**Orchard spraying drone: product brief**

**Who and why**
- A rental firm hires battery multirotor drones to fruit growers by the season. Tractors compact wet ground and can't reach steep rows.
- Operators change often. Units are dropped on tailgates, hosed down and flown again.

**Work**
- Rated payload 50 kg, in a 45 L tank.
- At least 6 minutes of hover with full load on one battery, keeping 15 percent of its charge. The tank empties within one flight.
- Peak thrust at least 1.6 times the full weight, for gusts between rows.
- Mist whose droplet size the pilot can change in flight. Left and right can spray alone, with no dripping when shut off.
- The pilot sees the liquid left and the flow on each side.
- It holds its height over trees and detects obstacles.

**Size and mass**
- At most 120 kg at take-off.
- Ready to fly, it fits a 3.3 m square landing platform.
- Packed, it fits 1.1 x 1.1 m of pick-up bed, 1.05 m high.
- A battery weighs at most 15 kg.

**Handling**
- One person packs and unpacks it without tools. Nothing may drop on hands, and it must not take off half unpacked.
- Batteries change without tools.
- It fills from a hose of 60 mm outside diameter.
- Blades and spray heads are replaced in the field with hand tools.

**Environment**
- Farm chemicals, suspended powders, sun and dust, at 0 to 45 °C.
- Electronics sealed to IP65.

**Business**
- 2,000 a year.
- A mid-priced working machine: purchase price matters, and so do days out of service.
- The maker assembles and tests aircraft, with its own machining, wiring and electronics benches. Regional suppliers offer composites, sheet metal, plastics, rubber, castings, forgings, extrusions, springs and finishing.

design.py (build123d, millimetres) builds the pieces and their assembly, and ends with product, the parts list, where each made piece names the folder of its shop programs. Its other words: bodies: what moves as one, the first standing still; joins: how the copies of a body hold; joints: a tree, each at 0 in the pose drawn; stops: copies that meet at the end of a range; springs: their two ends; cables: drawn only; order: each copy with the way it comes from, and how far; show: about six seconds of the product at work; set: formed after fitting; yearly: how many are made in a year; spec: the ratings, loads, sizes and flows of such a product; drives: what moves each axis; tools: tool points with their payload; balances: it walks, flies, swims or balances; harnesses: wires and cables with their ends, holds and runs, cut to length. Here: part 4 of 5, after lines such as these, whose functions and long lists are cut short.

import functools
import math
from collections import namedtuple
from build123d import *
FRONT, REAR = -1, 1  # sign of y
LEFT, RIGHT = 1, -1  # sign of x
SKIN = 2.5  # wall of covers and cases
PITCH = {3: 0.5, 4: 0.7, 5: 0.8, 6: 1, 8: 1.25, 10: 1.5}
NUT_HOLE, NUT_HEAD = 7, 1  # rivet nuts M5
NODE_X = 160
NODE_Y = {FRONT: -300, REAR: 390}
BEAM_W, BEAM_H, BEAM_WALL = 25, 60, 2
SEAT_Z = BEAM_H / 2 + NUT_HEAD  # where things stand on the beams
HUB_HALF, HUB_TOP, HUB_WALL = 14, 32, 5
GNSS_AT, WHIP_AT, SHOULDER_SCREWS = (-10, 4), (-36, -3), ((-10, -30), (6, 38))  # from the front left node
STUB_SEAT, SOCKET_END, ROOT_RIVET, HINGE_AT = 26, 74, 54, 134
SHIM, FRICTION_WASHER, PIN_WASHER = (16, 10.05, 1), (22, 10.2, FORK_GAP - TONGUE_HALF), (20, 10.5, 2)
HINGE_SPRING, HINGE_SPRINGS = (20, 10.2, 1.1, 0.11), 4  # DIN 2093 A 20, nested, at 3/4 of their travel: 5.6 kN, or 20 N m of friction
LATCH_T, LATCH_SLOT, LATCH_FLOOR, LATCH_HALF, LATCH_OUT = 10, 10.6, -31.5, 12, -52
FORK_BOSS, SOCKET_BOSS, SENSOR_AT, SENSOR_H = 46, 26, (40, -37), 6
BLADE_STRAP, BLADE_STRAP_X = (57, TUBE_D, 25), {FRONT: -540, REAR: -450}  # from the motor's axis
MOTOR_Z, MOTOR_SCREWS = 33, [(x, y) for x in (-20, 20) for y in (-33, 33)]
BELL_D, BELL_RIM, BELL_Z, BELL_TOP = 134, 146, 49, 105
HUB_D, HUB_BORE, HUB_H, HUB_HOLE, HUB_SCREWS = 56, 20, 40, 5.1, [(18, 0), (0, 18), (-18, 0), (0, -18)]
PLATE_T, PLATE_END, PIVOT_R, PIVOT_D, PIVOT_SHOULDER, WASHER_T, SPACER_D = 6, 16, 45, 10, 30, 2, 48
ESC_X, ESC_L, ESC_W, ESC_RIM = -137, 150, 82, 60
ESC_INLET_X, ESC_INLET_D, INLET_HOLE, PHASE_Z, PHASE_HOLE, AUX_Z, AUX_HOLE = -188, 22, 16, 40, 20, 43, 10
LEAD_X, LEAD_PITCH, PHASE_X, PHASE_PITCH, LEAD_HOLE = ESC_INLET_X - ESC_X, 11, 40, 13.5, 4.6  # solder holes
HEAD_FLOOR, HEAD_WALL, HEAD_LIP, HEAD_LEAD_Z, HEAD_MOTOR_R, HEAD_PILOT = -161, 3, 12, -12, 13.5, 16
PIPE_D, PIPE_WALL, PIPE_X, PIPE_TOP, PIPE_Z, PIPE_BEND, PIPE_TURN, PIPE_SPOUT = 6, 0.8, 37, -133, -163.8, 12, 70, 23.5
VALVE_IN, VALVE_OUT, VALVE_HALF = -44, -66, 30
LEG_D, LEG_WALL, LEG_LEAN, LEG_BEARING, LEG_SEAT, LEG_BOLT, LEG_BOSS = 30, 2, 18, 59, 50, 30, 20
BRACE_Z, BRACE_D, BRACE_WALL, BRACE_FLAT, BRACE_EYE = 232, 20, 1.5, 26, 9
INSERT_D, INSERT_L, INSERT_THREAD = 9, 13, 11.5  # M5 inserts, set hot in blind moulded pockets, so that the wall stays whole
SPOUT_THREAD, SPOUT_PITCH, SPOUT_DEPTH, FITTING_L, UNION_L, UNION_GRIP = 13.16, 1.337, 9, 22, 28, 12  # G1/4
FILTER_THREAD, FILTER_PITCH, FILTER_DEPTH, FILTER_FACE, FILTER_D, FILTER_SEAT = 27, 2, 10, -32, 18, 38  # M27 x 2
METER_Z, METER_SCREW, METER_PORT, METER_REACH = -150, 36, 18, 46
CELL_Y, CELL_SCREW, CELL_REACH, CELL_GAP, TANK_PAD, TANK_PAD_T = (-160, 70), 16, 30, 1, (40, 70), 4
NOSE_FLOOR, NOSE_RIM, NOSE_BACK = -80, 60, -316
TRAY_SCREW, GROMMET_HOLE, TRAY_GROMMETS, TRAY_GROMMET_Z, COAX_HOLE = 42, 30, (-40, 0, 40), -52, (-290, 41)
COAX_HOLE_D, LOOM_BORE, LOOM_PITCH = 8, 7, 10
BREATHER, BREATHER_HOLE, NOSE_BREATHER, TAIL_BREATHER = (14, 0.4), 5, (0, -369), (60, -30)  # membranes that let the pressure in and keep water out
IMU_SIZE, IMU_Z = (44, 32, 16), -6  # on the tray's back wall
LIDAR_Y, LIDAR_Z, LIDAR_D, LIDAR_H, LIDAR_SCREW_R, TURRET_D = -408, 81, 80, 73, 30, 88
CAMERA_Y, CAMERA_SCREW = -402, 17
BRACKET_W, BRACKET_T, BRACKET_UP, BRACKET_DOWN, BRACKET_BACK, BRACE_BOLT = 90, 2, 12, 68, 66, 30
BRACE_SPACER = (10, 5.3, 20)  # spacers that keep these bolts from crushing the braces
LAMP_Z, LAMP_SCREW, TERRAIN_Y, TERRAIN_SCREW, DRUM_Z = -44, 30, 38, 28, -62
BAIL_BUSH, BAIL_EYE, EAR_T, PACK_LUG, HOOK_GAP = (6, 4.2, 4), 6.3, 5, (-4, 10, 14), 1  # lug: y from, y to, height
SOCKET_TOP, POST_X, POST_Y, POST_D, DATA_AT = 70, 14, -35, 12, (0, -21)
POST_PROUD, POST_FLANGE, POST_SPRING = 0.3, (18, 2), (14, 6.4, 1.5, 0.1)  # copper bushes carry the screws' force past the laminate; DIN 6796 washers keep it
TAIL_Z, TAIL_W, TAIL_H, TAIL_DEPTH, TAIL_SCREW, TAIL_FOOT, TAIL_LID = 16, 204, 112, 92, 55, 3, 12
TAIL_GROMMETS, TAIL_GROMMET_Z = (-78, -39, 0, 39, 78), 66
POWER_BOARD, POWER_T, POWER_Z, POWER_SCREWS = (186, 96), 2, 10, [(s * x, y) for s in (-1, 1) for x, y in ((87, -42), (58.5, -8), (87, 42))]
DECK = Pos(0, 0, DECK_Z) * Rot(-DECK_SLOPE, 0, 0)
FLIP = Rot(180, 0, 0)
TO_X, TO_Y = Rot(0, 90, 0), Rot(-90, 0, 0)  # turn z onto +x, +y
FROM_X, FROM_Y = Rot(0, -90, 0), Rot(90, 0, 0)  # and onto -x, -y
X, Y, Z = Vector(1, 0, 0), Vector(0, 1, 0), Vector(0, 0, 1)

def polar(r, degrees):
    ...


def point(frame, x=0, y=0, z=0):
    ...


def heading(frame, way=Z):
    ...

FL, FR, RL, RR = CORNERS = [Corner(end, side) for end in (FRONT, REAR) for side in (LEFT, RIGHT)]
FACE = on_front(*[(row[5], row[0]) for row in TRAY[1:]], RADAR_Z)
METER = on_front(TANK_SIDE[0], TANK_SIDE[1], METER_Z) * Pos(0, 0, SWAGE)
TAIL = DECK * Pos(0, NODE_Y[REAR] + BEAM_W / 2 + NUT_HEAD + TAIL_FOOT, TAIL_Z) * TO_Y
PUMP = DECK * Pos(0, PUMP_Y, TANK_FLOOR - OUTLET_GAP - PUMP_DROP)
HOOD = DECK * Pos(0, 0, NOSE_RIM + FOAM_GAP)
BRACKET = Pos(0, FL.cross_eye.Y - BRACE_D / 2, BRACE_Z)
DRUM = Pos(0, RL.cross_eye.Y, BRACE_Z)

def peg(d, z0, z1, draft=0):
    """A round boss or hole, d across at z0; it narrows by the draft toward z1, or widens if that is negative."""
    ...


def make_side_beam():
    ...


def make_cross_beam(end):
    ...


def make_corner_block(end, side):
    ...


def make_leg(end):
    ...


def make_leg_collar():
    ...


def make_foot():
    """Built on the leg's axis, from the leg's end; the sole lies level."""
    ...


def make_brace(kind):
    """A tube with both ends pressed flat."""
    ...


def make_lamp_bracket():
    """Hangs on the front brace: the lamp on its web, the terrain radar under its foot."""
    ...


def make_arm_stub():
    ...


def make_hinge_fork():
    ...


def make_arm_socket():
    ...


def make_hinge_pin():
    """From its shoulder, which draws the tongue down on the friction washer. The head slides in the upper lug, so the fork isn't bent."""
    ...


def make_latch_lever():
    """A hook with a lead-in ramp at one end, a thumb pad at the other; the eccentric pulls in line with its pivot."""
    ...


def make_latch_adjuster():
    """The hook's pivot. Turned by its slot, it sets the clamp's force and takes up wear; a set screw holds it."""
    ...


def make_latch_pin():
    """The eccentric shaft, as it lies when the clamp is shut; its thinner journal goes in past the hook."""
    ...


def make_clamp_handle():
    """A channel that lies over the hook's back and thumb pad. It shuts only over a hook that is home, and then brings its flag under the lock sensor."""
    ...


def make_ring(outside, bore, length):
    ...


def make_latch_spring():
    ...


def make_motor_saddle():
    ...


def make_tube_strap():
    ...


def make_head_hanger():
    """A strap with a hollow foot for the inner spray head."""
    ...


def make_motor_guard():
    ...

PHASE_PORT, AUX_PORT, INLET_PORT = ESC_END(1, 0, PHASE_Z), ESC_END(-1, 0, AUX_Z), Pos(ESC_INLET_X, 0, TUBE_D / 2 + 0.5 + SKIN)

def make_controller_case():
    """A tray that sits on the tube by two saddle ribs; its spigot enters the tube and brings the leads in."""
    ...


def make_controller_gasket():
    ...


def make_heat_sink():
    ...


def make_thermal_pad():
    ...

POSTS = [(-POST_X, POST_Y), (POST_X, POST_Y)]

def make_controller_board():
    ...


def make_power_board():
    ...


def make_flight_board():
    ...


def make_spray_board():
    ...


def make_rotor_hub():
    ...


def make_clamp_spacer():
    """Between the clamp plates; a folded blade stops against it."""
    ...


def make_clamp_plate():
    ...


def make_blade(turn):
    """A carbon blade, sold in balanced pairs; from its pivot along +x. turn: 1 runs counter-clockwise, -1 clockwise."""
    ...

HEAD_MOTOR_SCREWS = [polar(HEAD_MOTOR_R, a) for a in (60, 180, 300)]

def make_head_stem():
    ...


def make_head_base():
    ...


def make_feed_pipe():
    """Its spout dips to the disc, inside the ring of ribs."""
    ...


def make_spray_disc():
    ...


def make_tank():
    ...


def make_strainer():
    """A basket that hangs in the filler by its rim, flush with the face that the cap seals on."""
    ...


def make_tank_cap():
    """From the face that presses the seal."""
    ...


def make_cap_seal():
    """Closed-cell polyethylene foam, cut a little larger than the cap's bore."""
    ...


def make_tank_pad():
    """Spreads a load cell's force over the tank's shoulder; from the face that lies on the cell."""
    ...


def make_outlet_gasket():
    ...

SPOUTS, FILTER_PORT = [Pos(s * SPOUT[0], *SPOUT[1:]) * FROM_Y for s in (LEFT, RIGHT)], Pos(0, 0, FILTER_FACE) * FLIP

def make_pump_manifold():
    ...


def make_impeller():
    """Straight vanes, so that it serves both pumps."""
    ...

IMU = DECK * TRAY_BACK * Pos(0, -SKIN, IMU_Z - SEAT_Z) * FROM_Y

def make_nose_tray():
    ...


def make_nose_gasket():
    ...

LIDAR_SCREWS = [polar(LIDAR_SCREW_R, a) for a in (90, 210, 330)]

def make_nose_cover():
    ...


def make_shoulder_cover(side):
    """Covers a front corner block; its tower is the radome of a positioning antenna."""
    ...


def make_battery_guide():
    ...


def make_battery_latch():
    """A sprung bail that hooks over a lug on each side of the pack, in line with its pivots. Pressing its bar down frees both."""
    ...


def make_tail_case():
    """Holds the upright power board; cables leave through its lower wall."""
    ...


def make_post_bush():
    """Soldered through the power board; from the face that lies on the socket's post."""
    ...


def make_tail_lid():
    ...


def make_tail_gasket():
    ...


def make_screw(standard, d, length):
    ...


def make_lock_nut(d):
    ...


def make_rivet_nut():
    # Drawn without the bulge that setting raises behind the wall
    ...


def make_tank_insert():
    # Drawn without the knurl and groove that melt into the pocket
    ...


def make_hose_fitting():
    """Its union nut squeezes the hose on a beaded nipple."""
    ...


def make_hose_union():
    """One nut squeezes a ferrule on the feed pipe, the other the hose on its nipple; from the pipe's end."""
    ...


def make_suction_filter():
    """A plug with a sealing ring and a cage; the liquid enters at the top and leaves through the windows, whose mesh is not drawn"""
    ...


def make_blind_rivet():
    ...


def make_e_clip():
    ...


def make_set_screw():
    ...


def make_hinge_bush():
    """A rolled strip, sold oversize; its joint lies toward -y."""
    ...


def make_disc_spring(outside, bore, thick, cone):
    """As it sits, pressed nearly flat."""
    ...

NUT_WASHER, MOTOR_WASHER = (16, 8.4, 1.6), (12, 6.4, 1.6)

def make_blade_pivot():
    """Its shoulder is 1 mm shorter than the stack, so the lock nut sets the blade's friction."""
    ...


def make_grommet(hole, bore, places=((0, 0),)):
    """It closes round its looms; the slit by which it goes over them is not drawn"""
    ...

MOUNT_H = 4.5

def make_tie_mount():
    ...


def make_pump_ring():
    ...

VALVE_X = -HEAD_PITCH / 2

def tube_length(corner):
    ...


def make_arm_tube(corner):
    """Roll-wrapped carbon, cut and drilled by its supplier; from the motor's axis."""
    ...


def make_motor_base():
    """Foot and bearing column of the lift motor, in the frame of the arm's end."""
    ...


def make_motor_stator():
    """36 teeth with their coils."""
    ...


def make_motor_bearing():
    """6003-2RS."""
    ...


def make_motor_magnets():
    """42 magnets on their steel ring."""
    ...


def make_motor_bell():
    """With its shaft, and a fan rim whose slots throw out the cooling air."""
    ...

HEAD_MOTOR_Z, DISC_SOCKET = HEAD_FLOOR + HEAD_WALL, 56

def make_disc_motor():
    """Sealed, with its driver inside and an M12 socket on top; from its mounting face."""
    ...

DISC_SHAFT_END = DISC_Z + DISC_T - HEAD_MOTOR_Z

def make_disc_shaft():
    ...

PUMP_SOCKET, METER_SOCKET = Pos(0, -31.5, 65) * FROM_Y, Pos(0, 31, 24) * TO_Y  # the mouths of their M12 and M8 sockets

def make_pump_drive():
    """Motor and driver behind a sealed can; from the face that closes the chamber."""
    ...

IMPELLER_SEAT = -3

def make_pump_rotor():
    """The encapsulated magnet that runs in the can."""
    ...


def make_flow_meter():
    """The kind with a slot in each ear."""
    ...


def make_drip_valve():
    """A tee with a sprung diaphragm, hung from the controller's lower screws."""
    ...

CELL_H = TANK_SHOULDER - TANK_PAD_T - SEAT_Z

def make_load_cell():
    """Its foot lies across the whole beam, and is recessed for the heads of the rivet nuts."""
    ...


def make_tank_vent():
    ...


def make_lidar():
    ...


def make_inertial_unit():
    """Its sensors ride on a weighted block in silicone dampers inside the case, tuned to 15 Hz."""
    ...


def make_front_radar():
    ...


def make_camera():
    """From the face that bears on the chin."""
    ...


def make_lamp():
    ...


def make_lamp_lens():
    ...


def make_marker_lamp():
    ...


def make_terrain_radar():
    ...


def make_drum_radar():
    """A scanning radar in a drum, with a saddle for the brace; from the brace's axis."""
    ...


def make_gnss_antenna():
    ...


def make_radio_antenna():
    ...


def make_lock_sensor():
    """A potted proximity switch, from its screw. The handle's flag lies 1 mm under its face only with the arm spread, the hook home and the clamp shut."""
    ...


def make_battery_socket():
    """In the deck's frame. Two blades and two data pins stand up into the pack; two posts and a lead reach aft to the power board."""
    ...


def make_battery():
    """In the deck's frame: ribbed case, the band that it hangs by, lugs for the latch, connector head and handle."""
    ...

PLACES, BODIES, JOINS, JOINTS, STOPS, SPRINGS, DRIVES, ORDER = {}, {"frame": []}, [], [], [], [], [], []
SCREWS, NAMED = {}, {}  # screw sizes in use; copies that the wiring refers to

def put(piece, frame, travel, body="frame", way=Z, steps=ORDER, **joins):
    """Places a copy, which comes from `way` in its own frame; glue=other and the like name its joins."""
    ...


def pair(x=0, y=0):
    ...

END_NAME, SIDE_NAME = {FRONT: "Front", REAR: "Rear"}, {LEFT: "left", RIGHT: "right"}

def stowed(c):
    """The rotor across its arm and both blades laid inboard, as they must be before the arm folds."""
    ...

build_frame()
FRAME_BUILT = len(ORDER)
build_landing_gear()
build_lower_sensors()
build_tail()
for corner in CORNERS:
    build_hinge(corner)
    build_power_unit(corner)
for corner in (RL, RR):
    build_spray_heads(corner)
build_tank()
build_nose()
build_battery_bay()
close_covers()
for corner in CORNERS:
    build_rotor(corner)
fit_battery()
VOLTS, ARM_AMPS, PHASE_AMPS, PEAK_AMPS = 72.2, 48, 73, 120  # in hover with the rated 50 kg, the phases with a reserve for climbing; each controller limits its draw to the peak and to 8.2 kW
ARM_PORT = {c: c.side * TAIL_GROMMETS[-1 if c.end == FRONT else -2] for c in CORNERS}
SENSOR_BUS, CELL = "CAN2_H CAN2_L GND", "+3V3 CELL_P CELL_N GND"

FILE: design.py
# Where each connector stands on its board, and its nets from pin 1 on
PLUGS = {
    "Power board": {**{f"X{k}": ((ARM_PORT[c], -8), "VBAT GND") for k, c in enumerate(CORNERS, 1)},
                    **{f"P{k}": ((ARM_PORT[c] - c.side * 18, 7), f"CAN1_H CAN1_L PWM{k} GND") for k, c in enumerate(CORNERS, 1)},
                    "J2": ((0, 4), "VPUMP +12V +12V_FC LOCK_RL CAN1_H CAN2_H PWM1 PWM2 GND GND GND LOCK_RR CAN1_L CAN2_L PWM3 PWM4"),
                    "J3": ((0, 22), f"+12V_TAIL {SENSOR_BUS} +12V_TAIL LOCK_RL GND +12V_TAIL LOCK_RR GND"), "J4": ((0, -8), "CAN2_H CAN2_L")},
    "Controller board": {"J1": ((LEAD_X, 0), "VBAT RETURN"), "J2": ((PHASE_X, 0), "PHASE_A PHASE_B PHASE_C"), "J3": ((LEAD_X, 17), "CAN1_H CAN1_L PWM PWM_RETURN"),
                         "J4": ((-61, -19), "VHEAD GND DISC1 VHEAD GND DISC2"), "J5": ((-64, -8), "+12V_LAMP LAMP")},
    "Flight board": {"J1": ((-52, -28), "+12V +12V_FC CAN1_H CAN2_H PWM1 PWM2 GND GND CAN1_L CAN2_L PWM3 PWM4"), "J2": ((-33, -31), f"+12V_SPRAY {SENSOR_BUS}"), "J3": ((-21, -31), f"+12V_RADAR {SENSOR_BUS}"),
                     "J4": ((7, -31), "+12V_CAMERA VIDEO_P VIDEO_N ORDER_P ORDER_N GND TILT -"), "J5": ((24, -31), "+12V_LIDAR TO_LIDAR FROM_LIDAR GND PPS GND"),
                     "J6": ((48, -31), f"+12V_TERRAIN {SENSOR_BUS} - +12V_LAMP LAMP"), "J7": ((-8, -31), "+5V TO_IMU FROM_IMU GND IMU_SYNC"),
                     "P1": ((68, 14), "GNSS1 GND"), "P2": ((-68, 14), "GNSS2 GND"), "P3": ((68, 3), "RADIO1 GND"), "P4": ((-68, 3), "RADIO2 GND")},
    "Spray board": {"J1": ((-25, 4), f"+12V {SENSOR_BUS}"), "J2": ((-43, -4), "VPUMP LOCK_RL GND LOCK_RR"), "J3": ((0, -17), f"VPUMP1 PUMP1 SPEED1 GND VPUMP2 PUMP2 SPEED2 GND +12V {SENSOR_BUS}"),
                    "J4": ((28, -19), f"{CELL} {CELL} +12V LOCK_FL GND"), "J5": ((-28, -19), f"{CELL} {CELL} +12V LOCK_FR GND")},
}
HARNESSES = []


def plug(board, ref):
    at, nets = PLUGS[board][ref]
    return at, [None if net == "-" else net for net in nets.split()]


def deck(side, *places):
    """Points given for the left side in the deck's frame, on either side."""
    return [point(DECK, side * x, y, z) for x, y, z in places]


def on_board(board, ref, **words):
    return {"board": board if board[-1].isdigit() else f"{board}-1", "ref": ref, **words}


def end_at(copy, frame, by="lead", **words):
    """An end that leaves along the frame's z."""
    return {"on": copy, "by": by, "at": list(point(frame)), "out": list(heading(frame)), "row": list(heading(frame, Y)), **words}


def tie(copy, at, along):
    return {"tie": copy, "at": list(at), "along": list(along)}


def taped(copy, at, along):
    return {"by": "tape", "on": copy, "at": list(at), "along": list(along)}


def breakout(at, along):
    return {"at": list(point(DECK, *at)), "along": list(heading(DECK, along))}


def mount(beam, frame, d):
    """Sticks a tie mount on the bare frame, for a bundle d across that runs along the mount's x."""
    steps = []
    copy = put("Tie mount", frame, 10, steps=steps, glue=beam)
    ORDER[FRAME_BUILT:FRAME_BUILT] = steps
    return tie(copy, point(frame, z=MOUNT_H + d / 2), heading(frame, X))


def under_side_beam(side, x, d):
    return {f"beam{k}": mount(NAMED["beam", side], DECK * Pos(side * (NODE_X + x), y, -BEAM_H / 2) * Rot(0, 0, -90) * FLIP, d) for k, y in enumerate(BEAM_TIES, 1)}


def under_cross_beam(end, x, y, d):
    return mount(NAMED["cross", end], DECK * Pos(x, NODE_Y[end] + y, -BEAM_H / 2) * FLIP, d)


def on_leg(c, bearing, down, d):
    return tie(NAMED["leg", c], point(c.leg, *polar((LEG_D + d) / 2, c.hand * bearing), -down), heading(c.leg))


def run(*via, cover=None):
    return {"via": [list(stop) if isinstance(stop, Vector) else stop for stop in via], **({"cover": cover} if cover else {})}


def harness(name, after, ends, holds, runs, links=(), cables=()):
    """links: (end on a board, its pins, other end, its pins, wire, amps in the supply wires). Bus, video and bridge signals go as twisted pairs."""
    wires, cables = [], list(cables)
    for a, pins_a, b, pins_b, size, amps in links:
        nets = {end: plug(ends[end]["board"].rsplit("-")[0], ends[end]["ref"])[1] for end in (a, b) if "board" in ends[end]}
        pairs = {}
        for k, (i, j) in enumerate(zip(pins_a, pins_b or range(1, 9))):
            net = nets[a][i - 1]
            label = net if b not in nets or nets[b][j - 1] == net else f"{net}>{nets[b][j - 1]}"
            colour = "red" if net[0] in "+V" else "black" if net in ("GND", "LAMP") or net.startswith("PHASE") else ("white", "yellow", "blue")[k % 3]
            if net[-2:] in ("_H", "_L", "_P", "_N"):
                pairs.setdefault(net[:-2], []).append([net, str(i), str(j), "yellow" if net[-1] in "HP" else "green", 0.05])
            else:
                wires.append([label, f"{a}.{i}", f"{b}.{j}", f"{size} {colour}", amps if colour in ("red", "black") else 0.01])
        cables += [{"kind": "2x0.14 twisted pair cable", "d": 2.2, "from": a, "to": b, "cores": cores} for cores in pairs.values()]
    HARNESSES.append({"name": name, "after": after, "ends": ends, "holds": holds, "runs": runs, "wires": wires, "cables": cables})


def hose(name, after, stuff, d, bore, start, end, via, holds={}):
    ends = {"in": end_at(*start, "fitting"), "out": end_at(*end, "fitting")}
    harness(name, after, ends, holds, [run("in", *via, "out")], cables=[{"kind": f"white {stuff} hose {d}x{bore}", "d": d, "from": "in", "to": "out"}])


TIE_PITCH, FINE = 150, "AWG26 PTFE"
BEAM_TIES = [255 - k * TIE_PITCH for k in range(4)]
ALONG_BEAM = ("beam1", TIE_PITCH, "beam2", TIE_PITCH, "beam3", TIE_PITCH, "beam4")


def wire_arm(c, k):
    """Supply and bus through block, hinge and tube; a loop under the frame feeds the fold, and a tight grommet grips the far end. Then the motor's phases."""
    s, x, esc = c.side, abs(ARM_PORT[c]), NAMED["esc", c]
    ends = {"power": on_board("Power board", f"X{k}", by="ring M5", out=list(heading(TAIL, Y))), "bus": on_board("Power board", f"P{k}", keyed="all four alike"), "leads": on_board(esc, "J1"), "node": on_board(esc, "J3")}
    holds = {"split": {"at": list(point(TAIL, s * x, 46, TAIL_GROMMET_Z)), "along": list(heading(TAIL, Y))},
             "inlet": {"by": NAMED["inlet", c], "at": list(point(c.esc * INLET_PORT, z=-SKIN / 2)), "along": list(heading(c.esc)), "after": esc}}
    down = deck(s, (x, 472, -42), (x, 470, -62))
    arm = [point(c.root, 60, 0, -7), point(c.root, HINGE_AT, 0, -7), point(c.root, 300, 0, -12), point(c.esc, ESC_INLET_X - 70, 0, -4), point(c.esc, ESC_INLET_X - 10, 0, 6)]
    if c.end == FRONT:
        holds |= {"leg": on_leg(CORNERS[k + 1], 75, 100, 13), **under_side_beam(s, 5.3, 13)}
        way = [274, *down, *deck(s, (112, 460, -128), (178, 408, -160)), "leg", 145, *deck(s, (192, 328, -68), (172, 290, -44)), *ALONG_BEAM, 955,
               *deck(s, (135, -236, -40), (70, -242, -42), (45, -246, -18), (70, -250, 5), (118, -268, 5))]
    else:
        holds["beam"] = under_cross_beam(REAR, s * 68, 0, 13)
        way = [164, *down, *deck(s, (32, 440, -78), (32, 402, -54)), "beam", 826, *deck(s, (102, 392, -55), (112, 394, -98), (148, 395, -106), (165, 394, -60), (170, 396, -25))]
    runs = [run("power", 57, "split"), run("bus", 75, "split"), run("split", *way, *arm, "inlet", cover="braid"), run("inlet", 28, "leads"), run("inlet", 62, point(c.esc, ESC_INLET_X - 8, -26, 36), "node")]
    harness(f"Arm {c.name}", NAMED["case", c], ends, holds, runs, [("power", (1, 2), "leads", (1, 2), "AWG8 silicone", ARM_AMPS), ("bus", (1, 2, 3, 4), "node", (1, 2, 3, 4), FINE, 0)])
    coils = c.tip * Pos(-40, -c.hand * 34, BELL_Z - 1) * Rot(0, 0, c.hand * 40) * FLIP
    harness(f"Phases {c.name}", NAMED["case", c], {"bridge": on_board(esc, "J2"), "motor": end_at(NAMED["stator", c], coils, pitch=6.8)}, {},
            [run("bridge", 110, point(c.esc * PHASE_PORT), "motor")], [("bridge", (1, 2, 3), "motor", None, "10 mm2 silicone", PHASE_AMPS)])

def wire_heads(c):
    under_case = lambda x: taped(NAMED["case", c], point(c.tip, x, -c.hand * 40, -ESC_W / 2 - 2), heading(c.tip, X))
    ends, ways = {"outlet": on_board(NAMED["esc", c], "J4", fitted_in_place=True)}, {}
    for k in (1, 2):
        head = PLACES["Head stem"][int(NAMED["stem", c, k][-1]) - 1]
        ends[f"disc{k}"] = end_at(NAMED["disc motor", c, k], head * Pos(0, 0, HEAD_MOTOR_Z + DISC_SOCKET), "M12 4", fitted_in_place=True)
        slack = [point(head, *at) for at in ((-10, 6, -18), (-6, -11, -28), (11, -2, -36), (0, 4, -48))]  # one turn, so that the plug can be drawn to the stem's mouth
        ways[k] = [point(head, 32, 0, HEAD_LEAD_Z), point(head, 14, 0, HEAD_LEAD_Z), *slack, f"disc{k}"]
        outlet = c.tip * Pos(VALVE_X, 0, VALVE_OUT) * (TO_X if k == 1 else FROM_X) * Pos(0, 0, VALVE_HALF)
        hose(f"Head hose {c.name} {k}", f"@head {c.name} 2", "silicone", 10, 5, (NAMED["valve", c], outlet), (NAMED["union", c, k], head * Pos(PIPE_X, 0, PIPE_TOP + UNION_L - UNION_GRIP)), [134])
    runs = [run("outlet", 115, point(c.esc * AUX_PORT, z=-9), point(c.esc * AUX_PORT), point(c.esc * AUX_PORT, z=8), point(c.tip, -226, -c.hand * 44, -36), "case1", 110, "case2", 215, *ways[1], cover="sleeve"),
            run("case1", 215, point(c.tip, -178, -c.hand * 22, -56), *ways[2], cover="sleeve")]
    harness(f"Heads {c.name}", NAMED["case", c], ends, {"case1": under_case(-200), "case2": under_case(-90)}, runs,
            [("outlet", (1, 2, 3), "disc1", None, "AWG24 PTFE", 1.3), ("outlet", (4, 5, 6), "disc2", None, "AWG24 PTFE", 1.3)])


def wire_marker(c):
    ends = {"outlet": on_board(NAMED["esc", c], "J5"), "lamp": end_at(NAMED["aux", c], c.esc * AUX_PORT * Pos(0, 0, -2 * SKIN) * FLIP)}
    harness(f"Marker lead {c.name}", NAMED["aux", c], ends, {}, [run("outlet", 60, point(c.esc, ESC_INLET_X, 24, 36), "lamp")], [("outlet", (1, 2), "lamp", None, FINE, 0.1)])


def lay_hoses(c):
    s, meter = c.side, DECK * METER * Pos(c.side * METER_PORT, 0, 18)
    spout = PUMP * SPOUTS[s == RIGHT] * Pos(0, 0, FITTING_L)
    hose(f"Pump hose {SIDE_NAME[s]}", "@tank", "PU", 12, 8, (f"Hose fitting-{1 + (s == RIGHT)}", spout), ("Flow meter-1", meter * FROM_Y * Pos(0, 0, METER_REACH)), [180, *deck(s, (44, -226, -316), (28, -226, -268))])
    holds = {f"beam{k}": tie(NAMED["beam", s], *deck(s, (NODE_X + BEAM_W / 2 + 6, 268 - 115 * k, -16)), heading(DECK, Y)) for k in (1, 2, 3)}
    way = [357, *deck(s, (40, -236, -68), (110, -238, -62), (170, -222, -58), (181, -160, -28)), "beam3", 115, "beam2", 115, "beam1", 1040,
           *deck(s, (192, 225, 20), (196, 280, 88), (176, 345, 96), (164, 390, 40)), point(c.root, 60, 0, 8), point(c.root, HINGE_AT, 0, 8), point(c.root, 300, 0, 6), point(c.tip, -200, 0, 13), point(c.tip, -136, 0, -8)]
    hose(f"Arm hose {SIDE_NAME[s]}", "@tank", "PU", 12, 8, ("Flow meter-1", meter * TO_Y * Pos(0, 0, METER_REACH)), (NAMED["valve", c], c.tip * Pos(VALVE_X, 0, VALVE_IN)), way, holds)


def lock_lead(c):
    return end_at(NAMED["lock", c], c.upright * Pos(-SENSOR_AT[0] - 6, c.hand * SENSOR_AT[1], LATCH_HALF + SENSOR_H / 2) * FROM_X)


def into_nose(x):
    return [(x, NOSE_BACK + 9, TRAY_GROMMET_Z), (x, NOSE_BACK - 12, TRAY_GROMMET_Z)]


def wire_tail():
    ends = {"tail": on_board("Power board", "J2"), "flight": on_board("Flight board", "J1", keyed="blue shrink"), "spray": on_board("Spray board", "J2", keyed="red shrink")}
    holds = {"leg": on_leg(RR, 118, 90, 5), **under_side_beam(RIGHT, -5.3, 5),
             "front": under_cross_beam(FRONT, -70, 5.3, 5), "split": breakout((-46, -345, -20), Z)}
    runs = [run("tail", 475, point(TAIL, -4, 12, 55), *deck(RIGHT, (5, 472, -42), (14, 474, -90), (110, 460, -146), (180, 412, -174), (200, 372, -150)), "leg", 131, *deck(RIGHT, (170, 315, -62)), *ALONG_BEAM, 145,
                *deck(RIGHT, (130, -232, -26), (112, -280, -30)), "front", 110, *deck(RIGHT, *into_nose(35)), "split", cover="braid"),
            run("split", 92, *deck(RIGHT, (52, -358, 30)), "flight"), run("split", 77, *deck(RIGHT, (44, -358, -6)), "spray")]
    harness("Backbone", "Flight board-1", ends, holds, runs, [("tail", (2, 10), "flight", (1, 7), "AWG20 PTFE", 2.5), ("tail", (3, 11), "flight", (2, 8), "AWG22 PTFE", 1),
                                                             ("tail", (5, 6, 7, 8, 13, 14, 15, 16), "flight", (3, 4, 5, 6, 9, 10, 11, 12), FINE, 0),
                                                             ("tail", (1, 9), "spray", (1, 3), "AWG20 PTFE", 3.5), ("tail", (4, 12), "spray", (2, 4), FINE, 0)])
    ends = {"tail": on_board("Power board", "J4", fitted_in_place=True), "pack": end_at("Battery socket-1", TAIL * Pos(*DATA_AT, -TAIL_FOOT - NUT_HEAD - 0.5))}
    harness("Battery data", "@power board", ends, {}, [run("pack", 95, point(TAIL, *DATA_AT, 30), "tail")], [("tail", (1, 2), "pack", None, FINE, 0)])

    ends = {"tail": on_board("Power board", "J3"), "radar": end_at("Drum radar-1", DRUM * Pos(0, 13, -16) * TO_Y), "left": lock_lead(RL), "right": lock_lead(RR)}
    holds = {"split": breakout((4, 470, -56), -Z), "brace": tie(NAMED["brace", "rear"], point(DRUM, 60, 12, 0), -X)}
    runs = [run("tail", 90, point(TAIL, 4, 28, 52), *deck(LEFT, (5, 472, -42)), "split", 240, *deck(LEFT, (40, 440, -160), (84, 418, -222)), "brace", 80, point(DRUM, 15, 30, -14), "radar", cover="sleeve")]
    for s, name in SIDE_NAME.items():
        holds[f"{name} tape"] = taped("Tail case-1", point(TAIL, s * 90, TAIL_H / 2 + 2.4, 28), s * X)
        runs.append(run("split", 125, *deck(s, (12, 452, -62), (45, 436, -45)), f"{name} tape", 160, *deck(s, (135, 434, -20), (190, 452, 28)), name, cover="sleeve"))
    harness("Tail sensors", "Flight board-1", ends, holds, runs, [("tail", (1, 2, 3, 4), "radar", None, FINE, 0.85), ("tail", (5, 6, 7), "left", None, FINE, 0.02), ("tail", (8, 9, 10), "right", None, FINE, 0.02)])


def wire_side(c):
    """Two load cells and the front arm's lock sensor."""
    s, first = c.side, 1 + 2 * (c.side == RIGHT)
    cells = {f"cell{k + 1}": end_at(f"Load cell-{first + k}", DECK * Pos(s * (NODE_X + 18), y - 8, SEAT_Z + CELL_H / 2) * FROM_Y) for k, y in enumerate(CELL_Y)}
    ends = {"spray": on_board("Spray board", "J4" if s == LEFT else "J5", keyed="reaches only its own side"), "lock": lock_lead(c), **cells}
    holds = {f"beam{k}": mount(NAMED["beam", s], DECK * Pos(s * (NODE_X + BEAM_W / 2), 125 - 115 * k, 20) * Rot(0, s * 90, 0) * Rot(0, 0, -90), 4) for k in (1, 2, 3)}
    holds["front"] = under_cross_beam(FRONT, s * 92, -5.3, 5)
    runs = [run("cell2", 58, "beam1", 115, "beam2", 115, "beam3", 190, *deck(s, (168, -236, 34), (145, -240, 32), (128, -252, -15), (112, -292, -38)), "front", 160,
                *deck(s, (58, -302, -46), *into_nose(45), (32, -360, -34)), "spray", cover="sleeve"),
            run("cell1", 58, "beam3", cover="sleeve"), run("lock", 175, point(c.canted, 74, -c.hand * 35, 10), point(c.canted, 66, -c.hand * 31, -20), *deck(s, (170, -350, -38), (120, -320, -37)), "front", cover="sleeve")]
    harness(f"Side loom {SIDE_NAME[s]}", "Spray board-1", ends, holds, runs, [("spray", (1, 2, 3, 4), "cell1", None, FINE, 0.01), ("spray", (5, 6, 7, 8), "cell2", None, FINE, 0.01), ("spray", (9, 10, 11), "lock", None, FINE, 0.02)])


def wire_pumps():
    meter = DECK * METER
    ends = {"spray": on_board("Spray board", "J3"), "meter": end_at("Flow meter-1", meter * METER_SOCKET, "M8 4")}
    holds = {"split": breakout((0, -280, -54), Y), "face": taped("Flow meter-1", point(meter, 0, 0, 34.6), heading(meter, -Y))}
    runs = [run("spray", 125, *deck(LEFT, (0, -360, -30), *into_nose(0)[::-1]), "split", 120, *deck(LEFT, (0, -252, -90)), "face", cover="braid"), run("split", 70, "meter", cover="braid")]
    for k, (s, name) in enumerate(SIDE_NAME.items(), 1):
        ends[name] = end_at(f"Pump drive-{k}", PLACES["Pump drive"][k - 1] * PUMP_SOCKET, "M12 4", keyed="marked by side")
        runs.append(run("face", 264, *deck(s, (12, -232, -215), (71, -232, -270), (121, -220, -335)), name, cover="braid"))
    harness("Pump loom", "Spray board-1", ends, holds, runs, [("spray", (1, 2, 3, 4), "left", None, "AWG22 PTFE", 1.75), ("spray", (5, 6, 7, 8), "right", None, "AWG22 PTFE", 1.75), ("spray", (9, 10, 11, 12), "meter", None, FINE, 0.1)])


def wire_nose():
    after = "Front radar-1"
    for name, ref, end, way, amps in (("Board link", "J2", on_board("Spray board", "J1"), [128, *deck(LEFT, (-31, -352, 25))], 0.2),
                                      ("Inertial lead", "J7", end_at("Inertial unit-1", IMU * Pos(-8, 0, IMU_SIZE[2])), [70], 0.1),
                                      ("Radar lead", "J3", end_at("Front radar-1", DECK * FACE * Pos(0, 0, -16) * FLIP), [120], 0.25),
                                      ("Camera lead", "J4", end_at("Camera-1", DECK * Pos(0, CAMERA_Y, NOSE_FLOOR)), [165, *deck(LEFT, (6, -392, -10))], 0.2),
                                      ("Lidar lead", "J5", end_at("Lidar-1", HOOD * Pos(0, LIDAR_Y, LIDAR_Z) * FLIP), [200, *deck(LEFT, (30, -375, 28), (20, -415, 55))], 0.7)):
        pins = [k for k, net in enumerate(plug("Flight board", ref)[1], 1) if net]
        harness(name, after, {"flight": on_board("Flight board", ref), "unit": end}, {}, [run("flight", *way, "unit")], [("flight", pins, "unit", pins, FINE, amps)])

    ends = {"flight": on_board("Flight board", "J6"), "lamp": end_at("Lamp-1", BRACKET * Pos(50, -BRACKET_T, LAMP_Z) * TO_Y),
            "radar": end_at("Terrain radar-1", BRACKET * Pos(36.5, TERRAIN_Y, -BRACKET_DOWN - 6) * TO_X)}
    holds = {"brace": tie(NAMED["brace", "front"], point(BRACKET, 85, BRACE_D + 2, 0), X), "front": under_cross_beam(FRONT, 70, 5.3, 4),
             "leg1": on_leg(FL, 180, 200, 4), "leg2": on_leg(FL, 180, 80, 4)}
    runs = [run("lamp", 75, "brace", 140, *deck(LEFT, (150, -296, -275)), "leg1", 120, "leg2", 138, *deck(LEFT, (125, -270, -60)), "front", 195, *deck(LEFT, *into_nose(35), (48, -350, -10), (48, -350, 35)), "flight", cover="sleeve"),
            run("radar", 105, point(BRACKET, 58, 34, -55), "brace", cover="sleeve")]
    harness("Lamp loom", "Flight board-1", ends, holds, runs, [("flight", (1, 2, 3, 4), "radar", None, FINE, 0.2), ("flight", (6, 7), "lamp", None, FINE, 0.85)])

    for k, s in ((1, LEFT), (2, RIGHT)):
        inward = Rot(0, -s * 90, 0)
        for piece, ref, foot, way in (("Positioning antenna", f"P{k}", (GNSS_AT[0] - 14, GNSS_AT[1], HUB_TOP + 10), [80, *deck(s, (112, -288.5, 41), (98, -288.5, 41))]),
                                      ("Radio antenna", f"P{k + 2}", (WHIP_AT[0] - 7, WHIP_AT[1], -HUB_TOP - 12), [172, *deck(s, (106, -284, -34), (110, -282, 20), (119, -289, 36), (112, -291.5, 41), (98, -291.5, 41))])):
            ends = {"flight": on_board("Flight board", ref, exit=list(heading(DECK, Y if "Radio" in piece else -Y)), keyed="marked by antenna"), "antenna": end_at(f"{piece}-{k}", CORNERS[k - 1].node * Pos(s * foot[0], *foot[1:]) * inward)}
            harness(f"{piece} lead {SIDE_NAME[s]}", "Radio antenna-2", ends, {}, [run("antenna", *way, "flight")], cables=[{"kind": "coax", "d": 1.13, "from": "antenna", "to": "flight"}])


# Supply rails
#   VBAT     72.2 V, 83 V when full, 197 A when it sprays with 50 kg, 73 A empty, 490 A for the seconds of peak thrust: pack with its fuse and switch, socket posts, power board;
#            48 A to each arm, 120 A at peak, by M5 terminals of 160 A, ring lugs and AWG8
#   VHEAD    72.2 V, 2.6 A: a 4 A fuse on each rear controller     VPUMP  72.2 V, 3.5 A: a 5 A fuse on the power board, then 2.5 A for each pump
#   +12V_FC  flight processor, radio link and inertial unit: a converter and fuse of its own; through a diode +12V stands in for it
#   +12V, +12V_TAIL   accessories: a converter and fuse each, and a resettable fuse for each branch in the nose     +5V, +3V3   regulators on the boards
# Loads
#   lift motors: the bridge of their controller ("Phases"), commanded over CAN1 at 500 kbit/s, which has no other node, or else by a PWM line each ("Backbone", "Arm"); no brakes or encoders
#   disc motors and pumps: drivers inside them, speed signals from controller ("Heads") and spray board ("Pump loom"); marker lamps: front controllers
#   load cells, lock sensors, flow meter: spray board ("Side loom", "Tail sensors" and "Backbone", "Pump loom")
#   radars, spray board and the pack's BMS ("Battery data"): CAN2; inertial unit, lidar, lamp, antennas: flight board; camera: by Ethernet to the radio link on it
#   stop: a command by radio opens all four bridges, and the pack's switch cuts every rail
for count, corner in enumerate(CORNERS, 1):
    wire_arm(corner, count)
for front_corner, rear_corner in ((FL, RL), (FR, RR)):
    wire_heads(rear_corner)
    lay_hoses(rear_corner)
    wire_side(front_corner)
    wire_marker(front_corner)
wire_tail()
wire_pumps()
wire_nose()


def copies(piece, shape=None):
    """Every copy of a piece, in its place; screws are built from their names."""
    shape = shape or make_screw(*SCREWS[piece])
    return [frame * shape for frame in PLACES[piece]]


if __name__ == "__main__":
    assembly = Compound(children=[
        *copies("Side beam", make_side_beam()),  # Side beam
        *copies("Front beam", make_cross_beam(FRONT)),  # Front beam
        *copies("Rear beam", make_cross_beam(REAR)),  # Rear beam
        *copies("Front left corner block", make_corner_block(FRONT, LEFT)),  # Front left corner block
        *copies("Front right corner block", make_corner_block(FRONT, RIGHT)),  # Front right corner block
        *copies("Rear left corner block", make_corner_block(REAR, LEFT)),  # Rear left corner block
        *copies("Rear right corner block", make_corner_block(REAR, RIGHT)),  # Rear right corner block
        *copies("Front leg", make_leg(FRONT)),  # Front leg
        *copies("Rear leg", make_leg(REAR)),  # Rear leg
        *copies("Leg collar", make_leg_collar()),  # Leg collar
        *copies("Foot", make_foot()),  # Foot
        *copies("Side brace", make_brace("side")),  # Side brace
        *copies("Front brace", make_brace("front")),  # Front brace
        *copies("Rear brace", make_brace("rear")),  # Rear brace
        *copies("Lamp bracket", make_lamp_bracket()),  # Lamp bracket
        *copies("Arm stub", make_arm_stub()),  # Arm stub
        *copies("Hinge fork", make_hinge_fork()),  # Hinge fork
        *copies("Arm socket", make_arm_socket()),  # Arm socket
        *copies("Hinge pin", make_hinge_pin()),  # Hinge pin
        *copies("Latch lever", make_latch_lever()),  # Latch lever
        *copies("Latch spring", make_latch_spring()),  # Latch spring
        *copies("Latch pin", make_latch_pin()),  # Latch pin
        *copies("Latch adjuster", make_latch_adjuster()),  # Latch adjuster
        *copies("Clamp handle", make_clamp_handle()),  # Clamp handle
        *copies("Motor saddle", make_motor_saddle()),  # Motor saddle
        *copies("Motor guard", make_motor_guard()),  # Motor guard
        *copies("Tube strap", make_tube_strap()),  # Tube strap
        *copies("Controller case", make_controller_case()),  # Controller case
        *copies("Controller gasket", make_controller_gasket()),  # Controller gasket
        *copies("Heat sink", make_heat_sink()),  # Heat sink
        *copies("Controller board", make_controller_board()),  # Controller board
        *copies("Rotor hub", make_rotor_hub()),  # Rotor hub
        *copies("Clamp spacer", make_clamp_spacer()),  # Clamp spacer
        *copies("Clamp plate", make_clamp_plate()),  # Clamp plate
        *copies("Head hanger", make_head_hanger()),  # Head hanger
        *copies("Head stem", make_head_stem()),  # Head stem
        *copies("Head base", make_head_base()),  # Head base
        *copies("Feed pipe", make_feed_pipe()),  # Feed pipe
        *copies("Spray disc", make_spray_disc()),  # Spray disc
        *copies("Tank", make_tank()),  # Tank
        *copies("Strainer", make_strainer()),  # Strainer
        *copies("Tank cap", make_tank_cap()),  # Tank cap
        *copies("Cap seal", make_cap_seal()),  # Cap seal
        *copies("Tank pad", make_tank_pad()),  # Tank pad
        *copies("Outlet gasket", make_outlet_gasket()),  # Outlet gasket
        *copies("Pump manifold", make_pump_manifold()),  # Pump manifold
        *copies("Impeller", make_impeller()),  # Impeller
        *copies("Nose tray", make_nose_tray()),  # Nose tray
        *copies("Nose gasket", make_nose_gasket()),  # Nose gasket
        *copies("Nose cover", make_nose_cover()),  # Nose cover
        *copies("Left shoulder cover", make_shoulder_cover(LEFT)),  # Left shoulder cover
        *copies("Right shoulder cover", make_shoulder_cover(RIGHT)),  # Right shoulder cover
        *copies("Flight board", make_flight_board()),  # Flight board
        *copies("Spray board", make_spray_board()),  # Spray board
        *copies("Power board", make_power_board()),  # Power board
        *copies("Post bush", make_post_bush()),  # Post bush
        *copies("Tail case", make_tail_case()),  # Tail case
        *copies("Tail lid", make_tail_lid()),  # Tail lid
        *copies("Tail gasket", make_tail_gasket()),  # Tail gasket
        *copies("Battery guide", make_battery_guide()),  # Battery guide
        *copies("Battery latch", make_battery_latch()),  # Battery latch
        *copies("Front left arm tube", make_arm_tube(FL)),  # Front left arm tube
        *copies("Front right arm tube", make_arm_tube(FR)),  # Front right arm tube
        *copies("Rear left arm tube", make_arm_tube(RL)),  # Rear left arm tube
        *copies("Rear right arm tube", make_arm_tube(RR)),  # Rear right arm tube
        *copies("Blade CCW", make_blade(1)),  # Blade CCW
        *copies("Blade CW", make_blade(-1)),  # Blade CW
        *copies("Lift motor base", make_motor_base()),  # Lift motor base
        *copies("Lift motor stator", make_motor_stator()),  # Lift motor stator
        *copies("Lift motor bearing", make_motor_bearing()),  # Lift motor bearing
        *copies("Lift motor bell", make_motor_bell()),  # Lift motor bell
        *copies("Lift motor magnets", make_motor_magnets()),  # Lift motor magnets
        *copies("Disc motor", make_disc_motor()),  # Disc motor
        *copies("Disc motor shaft", make_disc_shaft()),  # Disc motor shaft
        *copies("Pump drive", make_pump_drive()),  # Pump drive
        *copies("Pump rotor", make_pump_rotor()),  # Pump rotor
        *copies("Flow meter", make_flow_meter()),  # Flow meter
        *copies("Drip-stop valve", make_drip_valve()),  # Drip-stop valve
        *copies("Tank vent", make_tank_vent()),  # Tank vent
        *copies("Load cell", make_load_cell()),  # Load cell
        *copies("Lidar", make_lidar()),  # Lidar
        *copies("Front radar", make_front_radar()),  # Front radar
        *copies("Camera", make_camera()),  # Camera
        *copies("Lamp", make_lamp()),  # Lamp
        *copies("Lamp lens", make_lamp_lens()),  # Lamp lens
        *copies("Terrain radar", make_terrain_radar()),  # Terrain radar
        *copies("Drum radar", make_drum_radar()),  # Drum radar
        *copies("Positioning antenna", make_gnss_antenna()),  # Positioning antenna
        *copies("Radio antenna", make_radio_antenna()),  # Radio antenna
        *copies("Lock sensor", make_lock_sensor()),  # Lock sensor
        *copies("Battery", make_battery()),  # Battery
        *copies("Battery socket", make_battery_socket()),  # Battery socket
        *copies("Thermal pad", make_thermal_pad()),  # Thermal pad
        *copies("Hinge bush", make_hinge_bush()),  # Hinge bush
        *copies("Blade pivot", make_blade_pivot()),  # Blade pivot
        *copies("Blade washer", make_ring(36, 10.5, WASHER_T)),  # Blade washer
        *copies("Rivet nut", make_rivet_nut()),  # Rivet nut
        *copies("Tank insert", make_tank_insert()),  # Tank insert
        *copies("Hose fitting", make_hose_fitting()),  # Hose fitting
        *copies("Hose union", make_hose_union()),  # Hose union
        *copies("Suction filter", make_suction_filter()),  # Suction filter
        *copies("Latch bush", make_ring(*BAIL_BUSH)),  # Latch bush
        *copies("Washer M6", make_ring(*MOTOR_WASHER)),  # Washer M6
        *copies("Blind rivet", make_blind_rivet()),  # Blind rivet
        *copies("Set screw M4x5", make_set_screw()),  # Set screw M4x5
        *copies("Friction washer", make_ring(*FRICTION_WASHER)),  # Friction washer
        *copies("Hinge shim", make_ring(*SHIM)),  # Hinge shim
        *copies("Hinge disc spring", make_disc_spring(*HINGE_SPRING)),  # Hinge disc spring
        *copies("Washer M10", make_ring(*PIN_WASHER)),  # Washer M10
        *copies("Blade strap", make_ring(*BLADE_STRAP)),  # Blade strap
        *copies("Brace spacer", make_ring(*BRACE_SPACER)),  # Brace spacer
        *copies("Washer M8", make_ring(*NUT_WASHER)),  # Washer M8
        *copies("E-clip", make_e_clip()),  # E-clip
        *copies("Pump O-ring", make_pump_ring()),  # Pump O-ring
        *copies("Tie mount", make_tie_mount()),  # Tie mount
        *copies("Grommet 30", make_grommet(GROMMET_HOLE, 13)),  # Grommet 30
        *copies("Narrow grommet 30", make_grommet(GROMMET_HOLE, LOOM_BORE)),  # Narrow grommet 30
        *copies("Twin grommet 30", make_grommet(GROMMET_HOLE, LOOM_BORE, pair(LOOM_PITCH / 2))),  # Twin grommet 30
        *copies("Grommet 20", make_grommet(PHASE_HOLE, 13.5)),  # Grommet 20
        *copies("Grommet 16", make_grommet(INLET_HOLE, POST_D - 0.7)),  # Grommet 16
        *copies("Grommet 10", make_grommet(AUX_HOLE, 3.5)),  # Grommet 10
        *copies("Twin grommet 8", make_grommet(COAX_HOLE_D, 1.2, pair(1.5))),  # Twin grommet 8
        *copies("Vent membrane", peg(BREATHER[0], 0, BREATHER[1])),  # Vent membrane
        *copies("Post washer", make_disc_spring(*POST_SPRING)),  # Post washer
        *copies("Inertial unit", make_inertial_unit()),  # Inertial unit
        *copies("Marker lamp", make_marker_lamp()),  # Marker lamp
        *copies("Lock nut M3", make_lock_nut(3)),  # Lock nut M3
        *copies("Lock nut M4", make_lock_nut(4)),  # Lock nut M4
        *copies("Lock nut M5", make_lock_nut(5)),  # Lock nut M5
        *copies("Lock nut M6", make_lock_nut(6)),  # Lock nut M6
        *copies("Lock nut M8", make_lock_nut(8)),  # Lock nut M8
        *copies("Lock nut M10", make_lock_nut(10)),  # Lock nut M10
        *copies("Cap screw M3x12"),  # Cap screw M3x12
        *copies("Cap screw M3x16"),  # Cap screw M3x16
        *copies("Cap screw M4x10"),  # Cap screw M4x10
        *copies("Cap screw M4x25"),  # Cap screw M4x25
        *copies("Cap screw M4x35"),  # Cap screw M4x35
        *copies("Cap screw M4x80"),  # Cap screw M4x80
        *copies("Cap screw M5x16"),  # Cap screw M5x16
        *copies("Cap screw M5x25"),  # Cap screw M5x25
        *copies("Cap screw M5x45"),  # Cap screw M5x45
        *copies("Cap screw M5x80"),  # Cap screw M5x80
        *copies("Cap screw M6x80"),  # Cap screw M6x80
        *copies("Button screw M3x8"),  # Button screw M3x8
        *copies("Button screw M3x12"),  # Button screw M3x12
        *copies("Button screw M4x8"),  # Button screw M4x8
        *copies("Button screw M4x16"),  # Button screw M4x16
        *copies("Button screw M5x12"),  # Button screw M5x12
        *copies("Button screw M5x16"),  # Button screw M5x16
        *copies("Button screw M5x20"),  # Button screw M5x20
        *copies("Button screw M5x35"),  # Button screw M5x35
        *copies("Button screw M6x12"),  # Button screw M6x12
        *copies("Button screw M6x16"),  # Button screw M6x16
        *copies("Button screw M6x35"),  # Button screw M6x35
        *copies("Tapping screw 2.9x8"),  # Tapping screw 2.9x8
        *copies("Tapping screw 2.9x9.5"),  # Tapping screw 2.9x9.5
        *copies("Tapping screw 3.5x13"),  # Tapping screw 3.5x13
        *copies("Tapping screw 4.2x13"),  # Tapping screw 4.2x13
        *copies("Tapping screw 4.2x16"),  # Tapping screw 4.2x16
    ])


def thread(male, d, start, end, pitch=None):
    return {"male": male, "d": d, "pitch": pitch or PITCH[d], "from": list(start), "to": list(end)}


def tapped(d, places, z0, z1):
    return [thread(False, d, (x, y, z0), (x, y, z1)) for x, y in places]


LIFT_MOTOR = "brushless outrunner motor 12040, 48 KV, 72 V, 83 V at most, 5000 W, 8200 W for 30 s"
DISC_MOTOR = "sealed brushless motor 40 x 52 with driver, 72 V 90 W, 83 V at most, 14000 rpm, M12 socket"
PUMP_DRIVE = "magnet-coupled brushless pump motor with driver, 72 V 120 W, 83 V at most"
PEAK_THRUST = 465  # N a rotor: 1.8 times the loaded weight
LAMP = "LED spot lamp 12 V 10 W, IP67"


def running(turns):
    """Rotors at this many turns, two each way."""
    return {f"rotor {c.name}": -c.hand * 360 * turns for c in CORNERS}


def spraying(turns):
    return {joint["name"]: -360 * turns for joint in JOINTS if joint["name"].startswith(("disc", "pump"))} | {"pump left": 360 * turns}


def each(joint, value):
    return {f"{joint} {c.name}": value for c in CORNERS}


STOWED = {joint: value for c in CORNERS for joint, value in stowed(c).items()}
PARKED = {joint: angle + STOWED[joint] for joint, angle in running(4).items()}

product = {
    "name": "Four-rotor orchard spraying drone",
    "yearly": 2000,
    "pieces": {
        "Side beam": {"folder": "side_beam", "material": "aluminium 6061-T6", "finish": "black anodised"},
        "Front beam": {"folder": "front_beam", "material": "aluminium 6061-T6", "finish": "black anodised"},
        "Rear beam": {"folder": "rear_beam", "material": "aluminium 6061-T6", "finish": "black anodised"},
        "Front left corner block": {"folder": "front_left_corner_block", "material": "aluminium A356", "finish": "black paint"},

        "Front right corner block": {"folder": "front_right_corner_block", "material": "aluminium A356", "finish": "black paint"},
        "Rear left corner block": {"folder": "rear_left_corner_block", "material": "aluminium A356", "finish": "black paint"},
        "Rear right corner block": {"folder": "rear_right_corner_block", "material": "aluminium A356", "finish": "black paint"},
        "Front leg": {"folder": "front_leg", "material": "aluminium 6061-T6", "finish": "black anodised"},
        "Rear leg": {"folder": "rear_leg", "material": "aluminium 6061-T6", "finish": "black anodised"},
        "Leg collar": {"folder": "leg_collar", "material": "PA6-GF30", "finish": "black plastic"},
        "Foot": {"folder": "foot", "material": "rubber EPDM", "finish": "black rubber"},
        "Side brace": {"folder": "side_brace", "material": "aluminium 6061-T4", "finish": "black anodised"},
        "Front brace": {"folder": "front_brace", "material": "aluminium 6061-T4", "finish": "black anodised"},
        "Rear brace": {"folder": "rear_brace", "material": "aluminium 6061-T4", "finish": "black anodised"},
        "Lamp bracket": {"folder": "lamp_bracket", "material": "aluminium 5052-H32", "finish": "black anodised"},
        "Arm stub": {"folder": "arm_stub", "material": "aluminium 7075-T6", "finish": "black anodised"},
        "Hinge fork": {"folder": "hinge_fork", "material": "aluminium A356", "finish": "black paint"},
        "Arm socket": {"folder": "arm_socket", "material": "aluminium A356", "finish": "black paint"},
        "Hinge pin": {"folder": "hinge_pin", "material": "stainless steel 420", "finish": "stainless steel"},
        "Latch lever": {"folder": "latch_lever", "material": "stainless steel 420", "finish": "stainless steel"},
        "Latch pin": {"folder": "latch_pin", "material": "stainless steel 420", "finish": "stainless steel"},
        "Latch adjuster": {"folder": "latch_adjuster", "material": "stainless steel 303", "finish": "stainless steel"},
        "Clamp handle": {"folder": "clamp_handle", "material": "aluminium 5052-H32", "finish": "red anodised"},
        "Latch spring": {"folder": "latch_spring", "material": "stainless steel 304", "finish": "stainless steel"},
        "Motor saddle": {"folder": "motor_saddle", "material": "aluminium A380", "finish": "black paint"},
        "Motor guard": {"folder": "motor_guard", "material": "PA6-GF30", "finish": "black plastic"},
        "Tube strap": {"folder": "tube_strap", "material": "PA6-GF30", "finish": "black plastic"},
        "Controller case": {"folder": "controller_case", "material": "PA6-GF30 V0", "finish": "black plastic"},
        "Controller gasket": {"folder": "controller_gasket", "material": "foam", "finish": "black rubber"},
        "Heat sink": {"folder": "heat_sink", "material": "aluminium 6063-T6", "finish": "black anodised"},
        "Controller board": {"folder": "controller_board", "material": "FR4", "finish": "green"},
        "Rotor hub": {"folder": "rotor_hub", "material": "aluminium 6061-T6", "finish": "black anodised"},
        "Clamp spacer": {"folder": "clamp_spacer", "material": "aluminium 6061-T6", "finish": "black anodised"},
        "Clamp plate": {"folder": "clamp_plate", "material": "aluminium 7075-T6", "finish": "black anodised"},
        "Head hanger": {"folder": "head_hanger", "material": "PA6-GF30", "finish": "black plastic"},
        "Head stem": {"folder": "head_stem", "material": "PA6-GF30", "finish": "black plastic"},
        "Head base": {"folder": "head_base", "material": "PA6-GF30", "finish": "black plastic"},
        "Feed pipe": {"folder": "feed_pipe", "material": "stainless steel 316", "finish": "stainless steel"},
        "Spray disc": {"folder": "spray_disc", "material": "PPS-GF40", "finish": "dark grey plastic"},
        "Tank": {"folder": "tank", "material": "HDPE", "finish": "white plastic"},
        "Strainer": {"folder": "strainer", "material": "PP", "finish": "white plastic"},
        "Tank cap": {"folder": "tank_cap", "material": "PP", "finish": "white plastic"},
        "Cap seal": {"folder": "cap_seal", "material": "foam", "finish": "black rubber"},
        "Tank pad": {"folder": "tank_pad", "material": "PA6-GF30", "finish": "black plastic"},
        "Outlet gasket": {"folder": "outlet_gasket", "material": "rubber FKM", "finish": "black rubber"},
        "Pump manifold": {"folder": "pump_manifold", "material": "PP-GF30", "finish": "black plastic"},
        "Impeller": {"folder": "impeller", "material": "PPS-GF40", "finish": "dark grey plastic"},
        "Nose tray": {"folder": "nose_tray", "material": "ASA", "finish": "#7d838f plastic"},
        "Nose gasket": {"folder": "nose_gasket", "material": "foam", "finish": "black rubber"},
        "Nose cover": {"folder": "nose_cover", "material": "ASA", "finish": "#2478dc plastic"},
        "Left shoulder cover": {"folder": "left_shoulder_cover", "material": "ASA", "finish": "#7d838f plastic"},
        "Right shoulder cover": {"folder": "right_shoulder_cover", "material": "ASA", "finish": "#7d838f plastic"},
        "Flight board": {"folder": "flight_board", "material": "FR4", "finish": "green"},
        "Spray board": {"folder": "spray_board", "material": "FR4", "finish": "green"},
        "Power board": {"folder": "power_board", "material": "FR4", "finish": "green"},
        "Post bush": {"folder": "post_bush", "material": "copper", "finish": "tin"},
        "Tail case": {"folder": "tail_case", "material": "PC-ABS V0", "finish": "black plastic"},
        "Tail lid": {"folder": "tail_lid", "material": "PC-ABS V0", "finish": "black plastic"},
        "Tail gasket": {"folder": "tail_gasket", "material": "foam", "finish": "black rubber"},
        "Battery guide": {"folder": "battery_guide", "material": "PA6-GF30", "finish": "black plastic"},
        "Battery latch": {"folder": "battery_latch", "material": "aluminium 5052-H32", "finish": "black anodised"},
        "Front left arm tube": {"bought": f"carbon fibre tube 50 x 46 x {tube_length(FL):.0f}, roll-wrapped, left", "material": "carbon fibre epoxy", "finish": "#2f3138 plastic", "grams": 330},
        "Front right arm tube": {"bought": f"carbon fibre tube 50 x 46 x {tube_length(FL):.0f}, roll-wrapped, right", "material": "carbon fibre epoxy", "finish": "#2f3138 plastic", "grams": 330},
        "Rear left arm tube": {"bought": f"carbon fibre tube 50 x 46 x {tube_length(RL):.0f}, roll-wrapped, left", "material": "carbon fibre epoxy", "finish": "#2f3138 plastic", "grams": 305},
        "Rear right arm tube": {"bought": f"carbon fibre tube 50 x 46 x {tube_length(RL):.0f}, roll-wrapped, right", "material": "carbon fibre epoxy", "finish": "#2f3138 plastic", "grams": 305},
        "Blade CCW": {"bought": "folding carbon propeller blade 54 inch, foam core, CCW", "material": "carbon fibre epoxy", "finish": "#33363c plastic", "grams": 240},
        "Blade CW": {"bought": "folding carbon propeller blade 54 inch, foam core, CW", "material": "carbon fibre epoxy", "finish": "#33363c plastic", "grams": 240},
        "Lift motor base": {"bought": LIFT_MOTOR, "material": "aluminium", "finish": "black anodised", "grams": 315, "threads": tapped(6, MOTOR_SCREWS, MOTOR_Z, MOTOR_Z + 14)},
        "Lift motor stator": {"bought": LIFT_MOTOR, "material": "copper on silicon steel", "finish": "copper", "grams": 1400},
        "Lift motor bearing": {"bought": LIFT_MOTOR, "material": "bearing steel", "finish": "steel", "grams": 39},
        "Lift motor bell": {"bought": LIFT_MOTOR, "material": "aluminium and steel", "finish": "black anodised", "grams": 385, "threads": tapped(5, HUB_SCREWS, BELL_TOP, BELL_TOP - 12)},
        "Lift motor magnets": {"bought": LIFT_MOTOR, "material": "neodymium on steel", "finish": "nickel", "grams": 490},
        "Disc motor": {"bought": DISC_MOTOR, "material": "aluminium", "finish": "black anodised", "grams": 150, "threads": tapped(3, HEAD_MOTOR_SCREWS, 0, 7)},
        "Disc motor shaft": {"bought": DISC_MOTOR, "material": "stainless steel 316", "finish": "stainless steel", "grams": 14, "threads": tapped(3, [(0, 0)], DISC_SHAFT_END, DISC_SHAFT_END + 8)},
        "Pump drive": {"bought": PUMP_DRIVE, "material": "PPS and aluminium", "finish": "black plastic", "grams": 420},
        "Pump rotor": {"bought": PUMP_DRIVE, "material": "magnet in PPS", "finish": "dark grey plastic", "grams": 70, "threads": tapped(3, [(0, 0)], IMPELLER_SEAT - 8, IMPELLER_SEAT)},
        "Flow meter": {"bought": "two-channel electromagnetic flow meter 12 V 1 W, 0.3 to 12 L/min, CAN, union nuts for hose 12 x 8", "material": "PP", "finish": "black plastic", "grams": 180},
        "Drip-stop valve": {"bought": "diaphragm check valve tee 0.3 bar, union nuts for hoses 12 x 8 and 10 x 5", "material": "PP", "finish": "black plastic", "grams": 55},
        "Tank vent": {"bought": "push-in tank breather 12 mm", "material": "PP", "finish": "black plastic", "grams": 8},
        "Load cell": {"bought": "beam load cell 50 kg, 1000 ohm, IP67", "material": "aluminium 7075", "finish": "aluminium", "grams": 39},
        "Lidar": {"bought": "dome lidar sensor 12 V 8 W with its own processor, obstacle ranges by serial line, IP67, with face seal", "material": "PC", "finish": "#8b92a2 plastic", "grams": 290, "threads": tapped(3, LIDAR_SCREWS, 0, 8)},
        "Front radar": {"bought": "obstacle radar sensor 77 GHz 12 V 3 W, CAN, IP67, with flange seal", "material": "PBT", "finish": "black plastic", "grams": 130},
        "Camera": {"bought": "pilot camera module 12 V 2 W, H.265 over Ethernet, IP67, with face seal", "material": "PC", "finish": "black plastic", "grams": 60, "threads": tapped(3, pair(CAMERA_SCREW), 0, -8)},
        "Lamp": {"bought": LAMP, "material": "aluminium", "finish": "black paint", "grams": 170, "threads": tapped(4, pair(LAMP_SCREW), 0, 9)},
        "Lamp lens": {"bought": LAMP, "material": "PC", "finish": "#d9d9d4 plastic", "grams": 12},
        "Terrain radar": {"bought": "terrain radar sensor 24 GHz 12 V 2 W, CAN, IP67", "material": "PBT", "finish": "black plastic", "grams": 95, "threads": tapped(4, pair(TERRAIN_SCREW), 0, -9)},
        "Drum radar": {"bought": "scanning radar sensor 24 GHz 12 V 10 W, CAN, IP67", "material": "PBT", "finish": "#3d4552 plastic", "grams": 380, "threads": tapped(5, pair(BRACE_BOLT), -BRACE_D / 2, -24)},
        "Positioning antenna": {"bought": "RTK helix antenna with M5 stud and coax lead", "material": "ASA", "finish": "black plastic", "grams": 40, "threads": [thread(True, 5, (0, 0, 0), (0, 0, -6))]},
        "Radio antenna": {"bought": "2.4 GHz whip antenna with M5 stud and coax lead", "material": "ASA", "finish": "black plastic", "grams": 20, "threads": [thread(True, 5, (0, 0, 0), (0, 0, -6))]},
        "Lock sensor": {"bought": "flat inductive proximity sensor 12 V for all metals, 2 mm range, NPN open collector, potted", "material": "PBT", "finish": "black plastic", "grams": 6},
        "Battery": {"bought": "lithium battery pack 19S 72.2 V 30 Ah with BMS protection on CAN, fuse, thermistors, precharge and switch", "material": "PC-ABS", "finish": "#3a3e48 plastic", "grams": 14000},
        "Battery socket": {"bought": "battery connector 100 V 300 A, 600 A for 30 s, floating blades, two data pins on a lead, M6 posts", "material": "PBT and copper", "finish": "black plastic", "grams": 150, "threads": [thread(False, 6, *[point(DECK.inverse() * TAIL, *post, z) for z in (POWER_Z - POST_PROUD, -3)]) for post in POSTS]},
        "Thermal pad": {"bought": "soft self-adhesive thermal gap pad 36 x 41 x 1.5, 6 W/mK", "material": "acrylic rubber", "finish": "grey rubber", "grams": 7},
        "Hinge bush": {"bought": "wrapped composite bush 10 x 12 x 10", "material": "steel, bronze and PTFE", "finish": "bronze", "grams": 2.6},
        "Blade pivot": {"bought": "shoulder screw 10 x 30, M8, ISO 7379, 12.9", "material": "alloy steel 12.9", "finish": "zinc flake", "grams": 33, "threads": [thread(True, 8, (0, 0, -2.8), (0, 0, -13))]},
        "Blade washer": {"bought": "ptfe washer 10.5 x 36 x 2", "material": "ptfe", "finish": "white plastic", "grams": 4},
        "Rivet nut": {"bought": "blind rivet nut M5, flat head, sheet 0.5-3, stainless", "material": "stainless steel 304", "finish": "stainless steel", "grams": 2, "threads": tapped(5, [(0, 0)], -6.5, -12)},
        "Tank insert": {"bought": "blind knurled heat-set insert M5, 9 x 13, stainless", "material": "stainless steel 316", "finish": "stainless steel", "grams": 4.8, "threads": tapped(5, [(0, 0)], 0, -INSERT_THREAD)},
        "Hose fitting": {"bought": "hose fitting G1/4 with sealing ring and union nut, for hose 12 x 8", "material": "PP", "finish": "black plastic", "grams": 6, "threads": [thread(True, SPOUT_THREAD, (0, 0, 0), (0, 0, -SPOUT_DEPTH), SPOUT_PITCH)]},
        "Hose union": {"bought": "compression union with two clamp nuts, tube 6 to hose 10 x 5", "material": "PP", "finish": "black plastic", "grams": 4},
        "Suction filter": {"bought": "screw-in suction filter M27 x 2, 50 mesh, with sealing ring", "material": "PP", "finish": "black plastic", "grams": 14, "threads": [thread(True, FILTER_THREAD, (0, 0, 0), (0, 0, -FILTER_DEPTH), FILTER_PITCH)]},
        "Latch bush": {"bought": "stainless round spacer M4 x 4, plain, outside 6", "material": "stainless steel 303", "finish": "stainless steel", "grams": 0.5},
        "Washer M6": {"bought": "ISO7089 M6", "finish": "stainless steel"},
